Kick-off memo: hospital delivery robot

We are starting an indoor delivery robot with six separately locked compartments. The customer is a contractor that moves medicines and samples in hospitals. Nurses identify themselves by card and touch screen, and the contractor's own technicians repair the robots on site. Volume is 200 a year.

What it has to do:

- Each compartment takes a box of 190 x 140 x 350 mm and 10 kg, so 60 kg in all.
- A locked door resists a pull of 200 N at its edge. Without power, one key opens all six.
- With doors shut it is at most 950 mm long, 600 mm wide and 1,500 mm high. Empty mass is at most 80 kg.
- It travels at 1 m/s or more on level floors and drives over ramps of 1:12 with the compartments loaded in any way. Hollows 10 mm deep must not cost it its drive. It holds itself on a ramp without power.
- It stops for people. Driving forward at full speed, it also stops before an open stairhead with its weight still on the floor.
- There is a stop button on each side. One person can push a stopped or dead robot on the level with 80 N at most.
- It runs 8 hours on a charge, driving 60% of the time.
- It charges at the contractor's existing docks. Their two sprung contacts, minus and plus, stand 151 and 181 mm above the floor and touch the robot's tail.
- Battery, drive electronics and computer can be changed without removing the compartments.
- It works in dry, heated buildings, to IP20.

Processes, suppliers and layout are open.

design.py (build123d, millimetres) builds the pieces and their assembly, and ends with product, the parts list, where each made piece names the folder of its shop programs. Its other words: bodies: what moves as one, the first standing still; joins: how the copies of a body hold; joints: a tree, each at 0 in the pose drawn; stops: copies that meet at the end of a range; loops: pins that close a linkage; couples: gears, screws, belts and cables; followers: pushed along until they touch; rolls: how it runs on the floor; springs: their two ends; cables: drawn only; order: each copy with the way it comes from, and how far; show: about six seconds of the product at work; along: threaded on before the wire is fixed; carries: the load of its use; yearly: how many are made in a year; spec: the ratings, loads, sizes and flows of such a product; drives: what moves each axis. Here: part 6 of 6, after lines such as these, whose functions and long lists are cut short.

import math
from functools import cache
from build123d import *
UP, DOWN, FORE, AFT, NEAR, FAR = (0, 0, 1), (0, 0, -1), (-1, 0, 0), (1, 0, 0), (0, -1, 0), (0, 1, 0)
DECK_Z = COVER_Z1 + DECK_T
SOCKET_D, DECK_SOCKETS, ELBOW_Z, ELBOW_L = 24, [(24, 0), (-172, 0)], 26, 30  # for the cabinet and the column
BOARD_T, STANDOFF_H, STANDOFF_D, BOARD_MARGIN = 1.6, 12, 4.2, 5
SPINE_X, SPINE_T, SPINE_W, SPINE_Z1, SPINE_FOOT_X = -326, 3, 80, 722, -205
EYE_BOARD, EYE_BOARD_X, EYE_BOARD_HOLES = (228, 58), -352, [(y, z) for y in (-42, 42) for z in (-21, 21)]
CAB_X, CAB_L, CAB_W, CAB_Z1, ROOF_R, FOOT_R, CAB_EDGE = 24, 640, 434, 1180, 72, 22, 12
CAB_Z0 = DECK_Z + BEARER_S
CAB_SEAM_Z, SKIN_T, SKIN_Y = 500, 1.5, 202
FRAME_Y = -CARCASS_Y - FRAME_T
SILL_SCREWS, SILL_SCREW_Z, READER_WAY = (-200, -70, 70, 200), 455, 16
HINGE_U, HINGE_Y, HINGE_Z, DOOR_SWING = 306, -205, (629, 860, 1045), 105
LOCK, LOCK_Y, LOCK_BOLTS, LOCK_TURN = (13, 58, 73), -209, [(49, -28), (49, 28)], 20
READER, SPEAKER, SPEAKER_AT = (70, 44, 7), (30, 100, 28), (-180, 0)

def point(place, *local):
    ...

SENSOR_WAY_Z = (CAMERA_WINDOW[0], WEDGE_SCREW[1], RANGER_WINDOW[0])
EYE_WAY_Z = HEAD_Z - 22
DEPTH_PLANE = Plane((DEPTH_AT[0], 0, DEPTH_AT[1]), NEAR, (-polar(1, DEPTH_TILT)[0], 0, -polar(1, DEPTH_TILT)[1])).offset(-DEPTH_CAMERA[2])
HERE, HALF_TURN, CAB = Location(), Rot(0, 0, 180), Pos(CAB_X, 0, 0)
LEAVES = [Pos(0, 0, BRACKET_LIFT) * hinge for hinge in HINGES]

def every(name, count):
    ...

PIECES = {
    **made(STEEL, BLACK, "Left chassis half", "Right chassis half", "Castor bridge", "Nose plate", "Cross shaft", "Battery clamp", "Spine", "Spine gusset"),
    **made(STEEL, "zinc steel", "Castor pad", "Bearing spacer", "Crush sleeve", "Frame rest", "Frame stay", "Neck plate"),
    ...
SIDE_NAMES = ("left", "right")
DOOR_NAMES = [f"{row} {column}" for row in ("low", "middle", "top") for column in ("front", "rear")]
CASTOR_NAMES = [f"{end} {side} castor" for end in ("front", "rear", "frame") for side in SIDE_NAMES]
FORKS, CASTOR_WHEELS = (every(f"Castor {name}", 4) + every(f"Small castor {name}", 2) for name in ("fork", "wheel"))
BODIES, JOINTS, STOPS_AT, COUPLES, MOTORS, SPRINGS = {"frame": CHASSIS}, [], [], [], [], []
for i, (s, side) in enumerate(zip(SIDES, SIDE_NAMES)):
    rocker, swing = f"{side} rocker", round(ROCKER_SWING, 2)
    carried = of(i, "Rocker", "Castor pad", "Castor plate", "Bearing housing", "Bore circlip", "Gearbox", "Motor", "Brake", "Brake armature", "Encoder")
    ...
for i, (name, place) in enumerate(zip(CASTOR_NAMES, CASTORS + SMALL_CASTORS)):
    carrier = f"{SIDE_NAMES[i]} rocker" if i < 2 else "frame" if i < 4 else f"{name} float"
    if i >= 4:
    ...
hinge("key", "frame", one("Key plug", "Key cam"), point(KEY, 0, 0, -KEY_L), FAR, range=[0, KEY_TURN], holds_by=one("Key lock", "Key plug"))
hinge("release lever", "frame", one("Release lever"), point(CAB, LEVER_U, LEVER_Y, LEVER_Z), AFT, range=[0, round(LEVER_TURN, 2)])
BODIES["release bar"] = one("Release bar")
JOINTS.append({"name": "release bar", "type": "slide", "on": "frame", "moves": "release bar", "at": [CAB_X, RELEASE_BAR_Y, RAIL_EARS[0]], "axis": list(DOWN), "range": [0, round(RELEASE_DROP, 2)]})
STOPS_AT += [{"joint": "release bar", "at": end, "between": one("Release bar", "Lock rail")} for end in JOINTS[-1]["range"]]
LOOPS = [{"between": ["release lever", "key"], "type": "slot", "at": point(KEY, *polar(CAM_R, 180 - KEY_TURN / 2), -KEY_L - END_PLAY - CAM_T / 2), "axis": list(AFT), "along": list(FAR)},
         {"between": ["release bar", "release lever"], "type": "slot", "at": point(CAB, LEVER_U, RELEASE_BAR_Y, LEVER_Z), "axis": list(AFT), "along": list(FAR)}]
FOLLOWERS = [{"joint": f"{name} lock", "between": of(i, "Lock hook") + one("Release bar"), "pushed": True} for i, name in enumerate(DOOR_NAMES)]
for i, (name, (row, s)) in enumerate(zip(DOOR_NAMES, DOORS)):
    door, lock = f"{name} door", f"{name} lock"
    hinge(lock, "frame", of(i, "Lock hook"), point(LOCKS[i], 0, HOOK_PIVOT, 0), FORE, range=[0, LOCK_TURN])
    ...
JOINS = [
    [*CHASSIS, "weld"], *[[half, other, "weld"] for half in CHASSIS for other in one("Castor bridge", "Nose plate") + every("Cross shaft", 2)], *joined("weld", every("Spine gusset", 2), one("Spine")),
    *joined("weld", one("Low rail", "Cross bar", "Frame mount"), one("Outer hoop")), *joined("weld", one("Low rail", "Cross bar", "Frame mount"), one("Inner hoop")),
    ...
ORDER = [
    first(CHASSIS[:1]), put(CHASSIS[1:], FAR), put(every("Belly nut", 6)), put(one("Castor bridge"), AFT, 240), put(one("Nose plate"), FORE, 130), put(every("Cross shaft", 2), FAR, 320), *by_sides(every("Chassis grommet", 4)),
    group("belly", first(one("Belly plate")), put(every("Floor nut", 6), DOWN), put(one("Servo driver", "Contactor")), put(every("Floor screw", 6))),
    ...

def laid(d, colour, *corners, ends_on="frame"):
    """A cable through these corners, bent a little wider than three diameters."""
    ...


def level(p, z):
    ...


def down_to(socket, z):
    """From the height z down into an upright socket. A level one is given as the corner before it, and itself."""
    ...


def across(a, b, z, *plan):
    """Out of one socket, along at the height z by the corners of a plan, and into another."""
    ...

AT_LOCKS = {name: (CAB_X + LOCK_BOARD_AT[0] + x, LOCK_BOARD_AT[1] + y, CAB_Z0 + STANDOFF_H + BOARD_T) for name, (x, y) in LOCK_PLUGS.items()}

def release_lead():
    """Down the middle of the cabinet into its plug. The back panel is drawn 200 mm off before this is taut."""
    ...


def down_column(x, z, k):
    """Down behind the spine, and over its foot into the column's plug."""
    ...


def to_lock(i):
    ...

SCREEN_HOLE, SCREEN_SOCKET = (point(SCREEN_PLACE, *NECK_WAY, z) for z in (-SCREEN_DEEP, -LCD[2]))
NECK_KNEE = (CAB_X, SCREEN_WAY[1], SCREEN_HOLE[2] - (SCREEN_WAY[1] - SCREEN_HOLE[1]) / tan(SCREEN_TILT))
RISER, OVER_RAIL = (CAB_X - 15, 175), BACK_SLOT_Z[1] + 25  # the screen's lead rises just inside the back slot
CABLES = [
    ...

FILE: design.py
    *[laid(4, colour, *down_column(x, z, k)) for k, (colour, x, z) in enumerate((
        ("blue", EYE_BOARD_X + BOARD_T, EYE_WAY_Z), ("grey", SPINE_X, SENSOR_WAY_Z[0]), ("grey", SPINE_X, SENSOR_WAY_Z[2]), ("grey", DEPTH_PLANE.origin.X, SENSOR_WAY_Z[1])))],

    laid(7, "black", *across((*DECK_SOCKETS[0], DECK_Z + 44), AT_LOCKS["supply"], 444)),
    laid(3, "black", *release_lead()),
    *[laid(4, "black", *to_lock(i)) for i in range(6)],
    laid(5, "grey", *down_to(AT_LOCKS["screen"], 440)[::-1], level(RISER, 440), level(RISER, OVER_RAIL), level(NECK_KNEE, OVER_RAIL), NECK_KNEE, SCREEN_SOCKET),
    laid(4, "grey", AT_LOCKS["reader"], level(AT_LOCKS["reader"], 430), (CAB_X - 20, -60, 430), (CAB_X, -165, SILL_SCREW_Z), (CAB_X, FRAME_Y, SILL_SCREW_Z)),
    laid(4, "grey", *across(AT_LOCKS["speaker"], point(CAB, *SPEAKER_AT, CAB_Z0 + SKIN_T + SPEAKER[2]), 460)),
]

product = {
    "name": "Six-door indoor delivery robot",
    "yearly": 200,
    "pieces": PIECES,
    "bodies": BODIES,
    "joins": JOINS,
    "joints": JOINTS,
    "stops": STOPS_AT,
    "couples": COUPLES,
    "loops": LOOPS,
    "followers": FOLLOWERS,
    "drives": MOTORS,
    "springs": SPRINGS,
    "rolls": {"along": list(FORE), "wheels": [[f"{side} wheel", tyre] for side, tyre in zip(SIDE_NAMES, every("Tyre", 2))] + [[f"{name} wheel", wheel] for name, wheel in zip(CASTOR_NAMES, CASTOR_WHEELS)]},
    # Rails: the battery gives 25.6 V through the 30 A fuse on its plus post, while the main switch tells its BMS to. The BMS also fuses and switches
    #     the charge port, which two 4 mm2 leads join to the electrodes' lugs, and reports by CAN through the driver.
    #   Drive rail, 25.6 V, 2 x 8 A rated and 2 x 16 A for seconds, on 6 mm2: fuse, contactor, servo driver, which limits its own inrush. The driver has
    #     one cable to each motor (phases and Hall sensors) and encoder (5 V); it takes its orders from the computer by CAN, ramps at 1 m/s2 at most, and limits the robot to 1.1 m/s.
    #   Control rail, 25.6 V, 5 A, on 2.5 mm2, tapped before the contactor: the power board fuses it for the converter, the safety relay, the cabinet
    #     and the driver's logic, which so keeps its encoders counting through a stop. It switches fan, light strips, marker lamps and eye board, each on
    #     a cable of its own, as the computer's control cable asks. The safety relay feeds the two nose and six floor sensors, which are 24 V types.
    #   12 V, 3 A, from the converter: computer, and through its ports both scanners and four ultrasonic sensors, and at 5 V the inertial unit,
    #     the camera, the depth camera and the ranger, one cable each. The column's four leads pass the deck by one plug.
    #   Cabinet, 25.6 V, 2 A, by the deck socket with its data lines: the lock board pulses the six locks one at a time, each behind a self-resetting
    #     0.3 A fuse that cuts a coil which stays on; it reads their switches, and feeds screen, card reader and speaker.
    #   Stop circuit: the safety relay takes both stop buttons, both start buttons, each scanner's protective field, the nose and floor sensors (toe and
    #     front cliff sensor on one cable), the computer's watchdog and the release switch. A stop is of category 1: one output drops at once, and the
    #     driver ramps down at 1.2 m/s2 (305 N of the motors' 424 N, full and down 1:10); 1.2 s later three more drop: its safe torque off, the
    #     contactor's coil and the brakes' supply. It resets only if the contactor's mirror contact has closed; the computer stays on.
    #   Drops: with 0.1 s to react, the robot stops in 0.52 m from 1 m/s and in 0.61 m from its limit of 1.1 m/s. The nose sensors see the floor 0.97 m before
    #     the front castors, and trip when their range jumps by 0.1 m or passes 1.3 m. The cliff sensors, 107 mm before the castors at each end,
    #     guard turning and reversing, which the driver limits to 0.2 m/s: it then stops in 37 mm.
    #   Brakes, 24 V, 2 x 0.38 A to lift and 2 x 2.3 W to hold: from the safety relay through the brake module, one cable each. The module lifts them
    #     only while the driver's brake output says that the motors hold the load. Each gives 1 N m x 20, or 235 N at its tyre; the full robot pulls
    #     with 137 N on 1:10.
    #   Release: a stopped or dead robot is pushed with about 50 N while the sprung key in the back panel is held over. The brakes are then fed from a
    #     battery of their own, which the control rail keeps charged, through that key and a third contact of each stop button, all in series on the
    #     relay's terminals. The drives are barred meanwhile; letting go, or either stop button, puts the brakes on.
    #   Energy: 63 W standing and 110 W at 1 m/s fully loaded. Driving 60% of the time, 80% of the pack's 922 Wh lasts 8.1 hours.
    "cables": CABLES,
    "order": ORDER,
    "show": [
        {"move": {"roll": 600}, "seconds": 2},
        {"light": True, "seconds": 0.3},
        {"move": {f"{name} lock": LOCK_TURN for name in DOOR_NAMES}, "seconds": 0.3},
        {"move": {f"{name} door": DOOR_SWING for name in DOOR_NAMES}, "seconds": 1.5},
        {"move": {f"{name} door": 0 for name in DOOR_NAMES}, "seconds": 1.3},
        {"move": {f"{name} lock": 0 for name in DOOR_NAMES}, "seconds": 0.3},
    ],
    "carries": [{"on": [shelf], "newtons": 100} for shelf in every("Hatch", 2) + every("Shelf", 6)[::3] + every("Shelf", 6)[1::3]],  # 10 kg a compartment
    "spec": {"grams": 80000, "volts": 25.6, "run_hours": 8, "ip": 20},
}
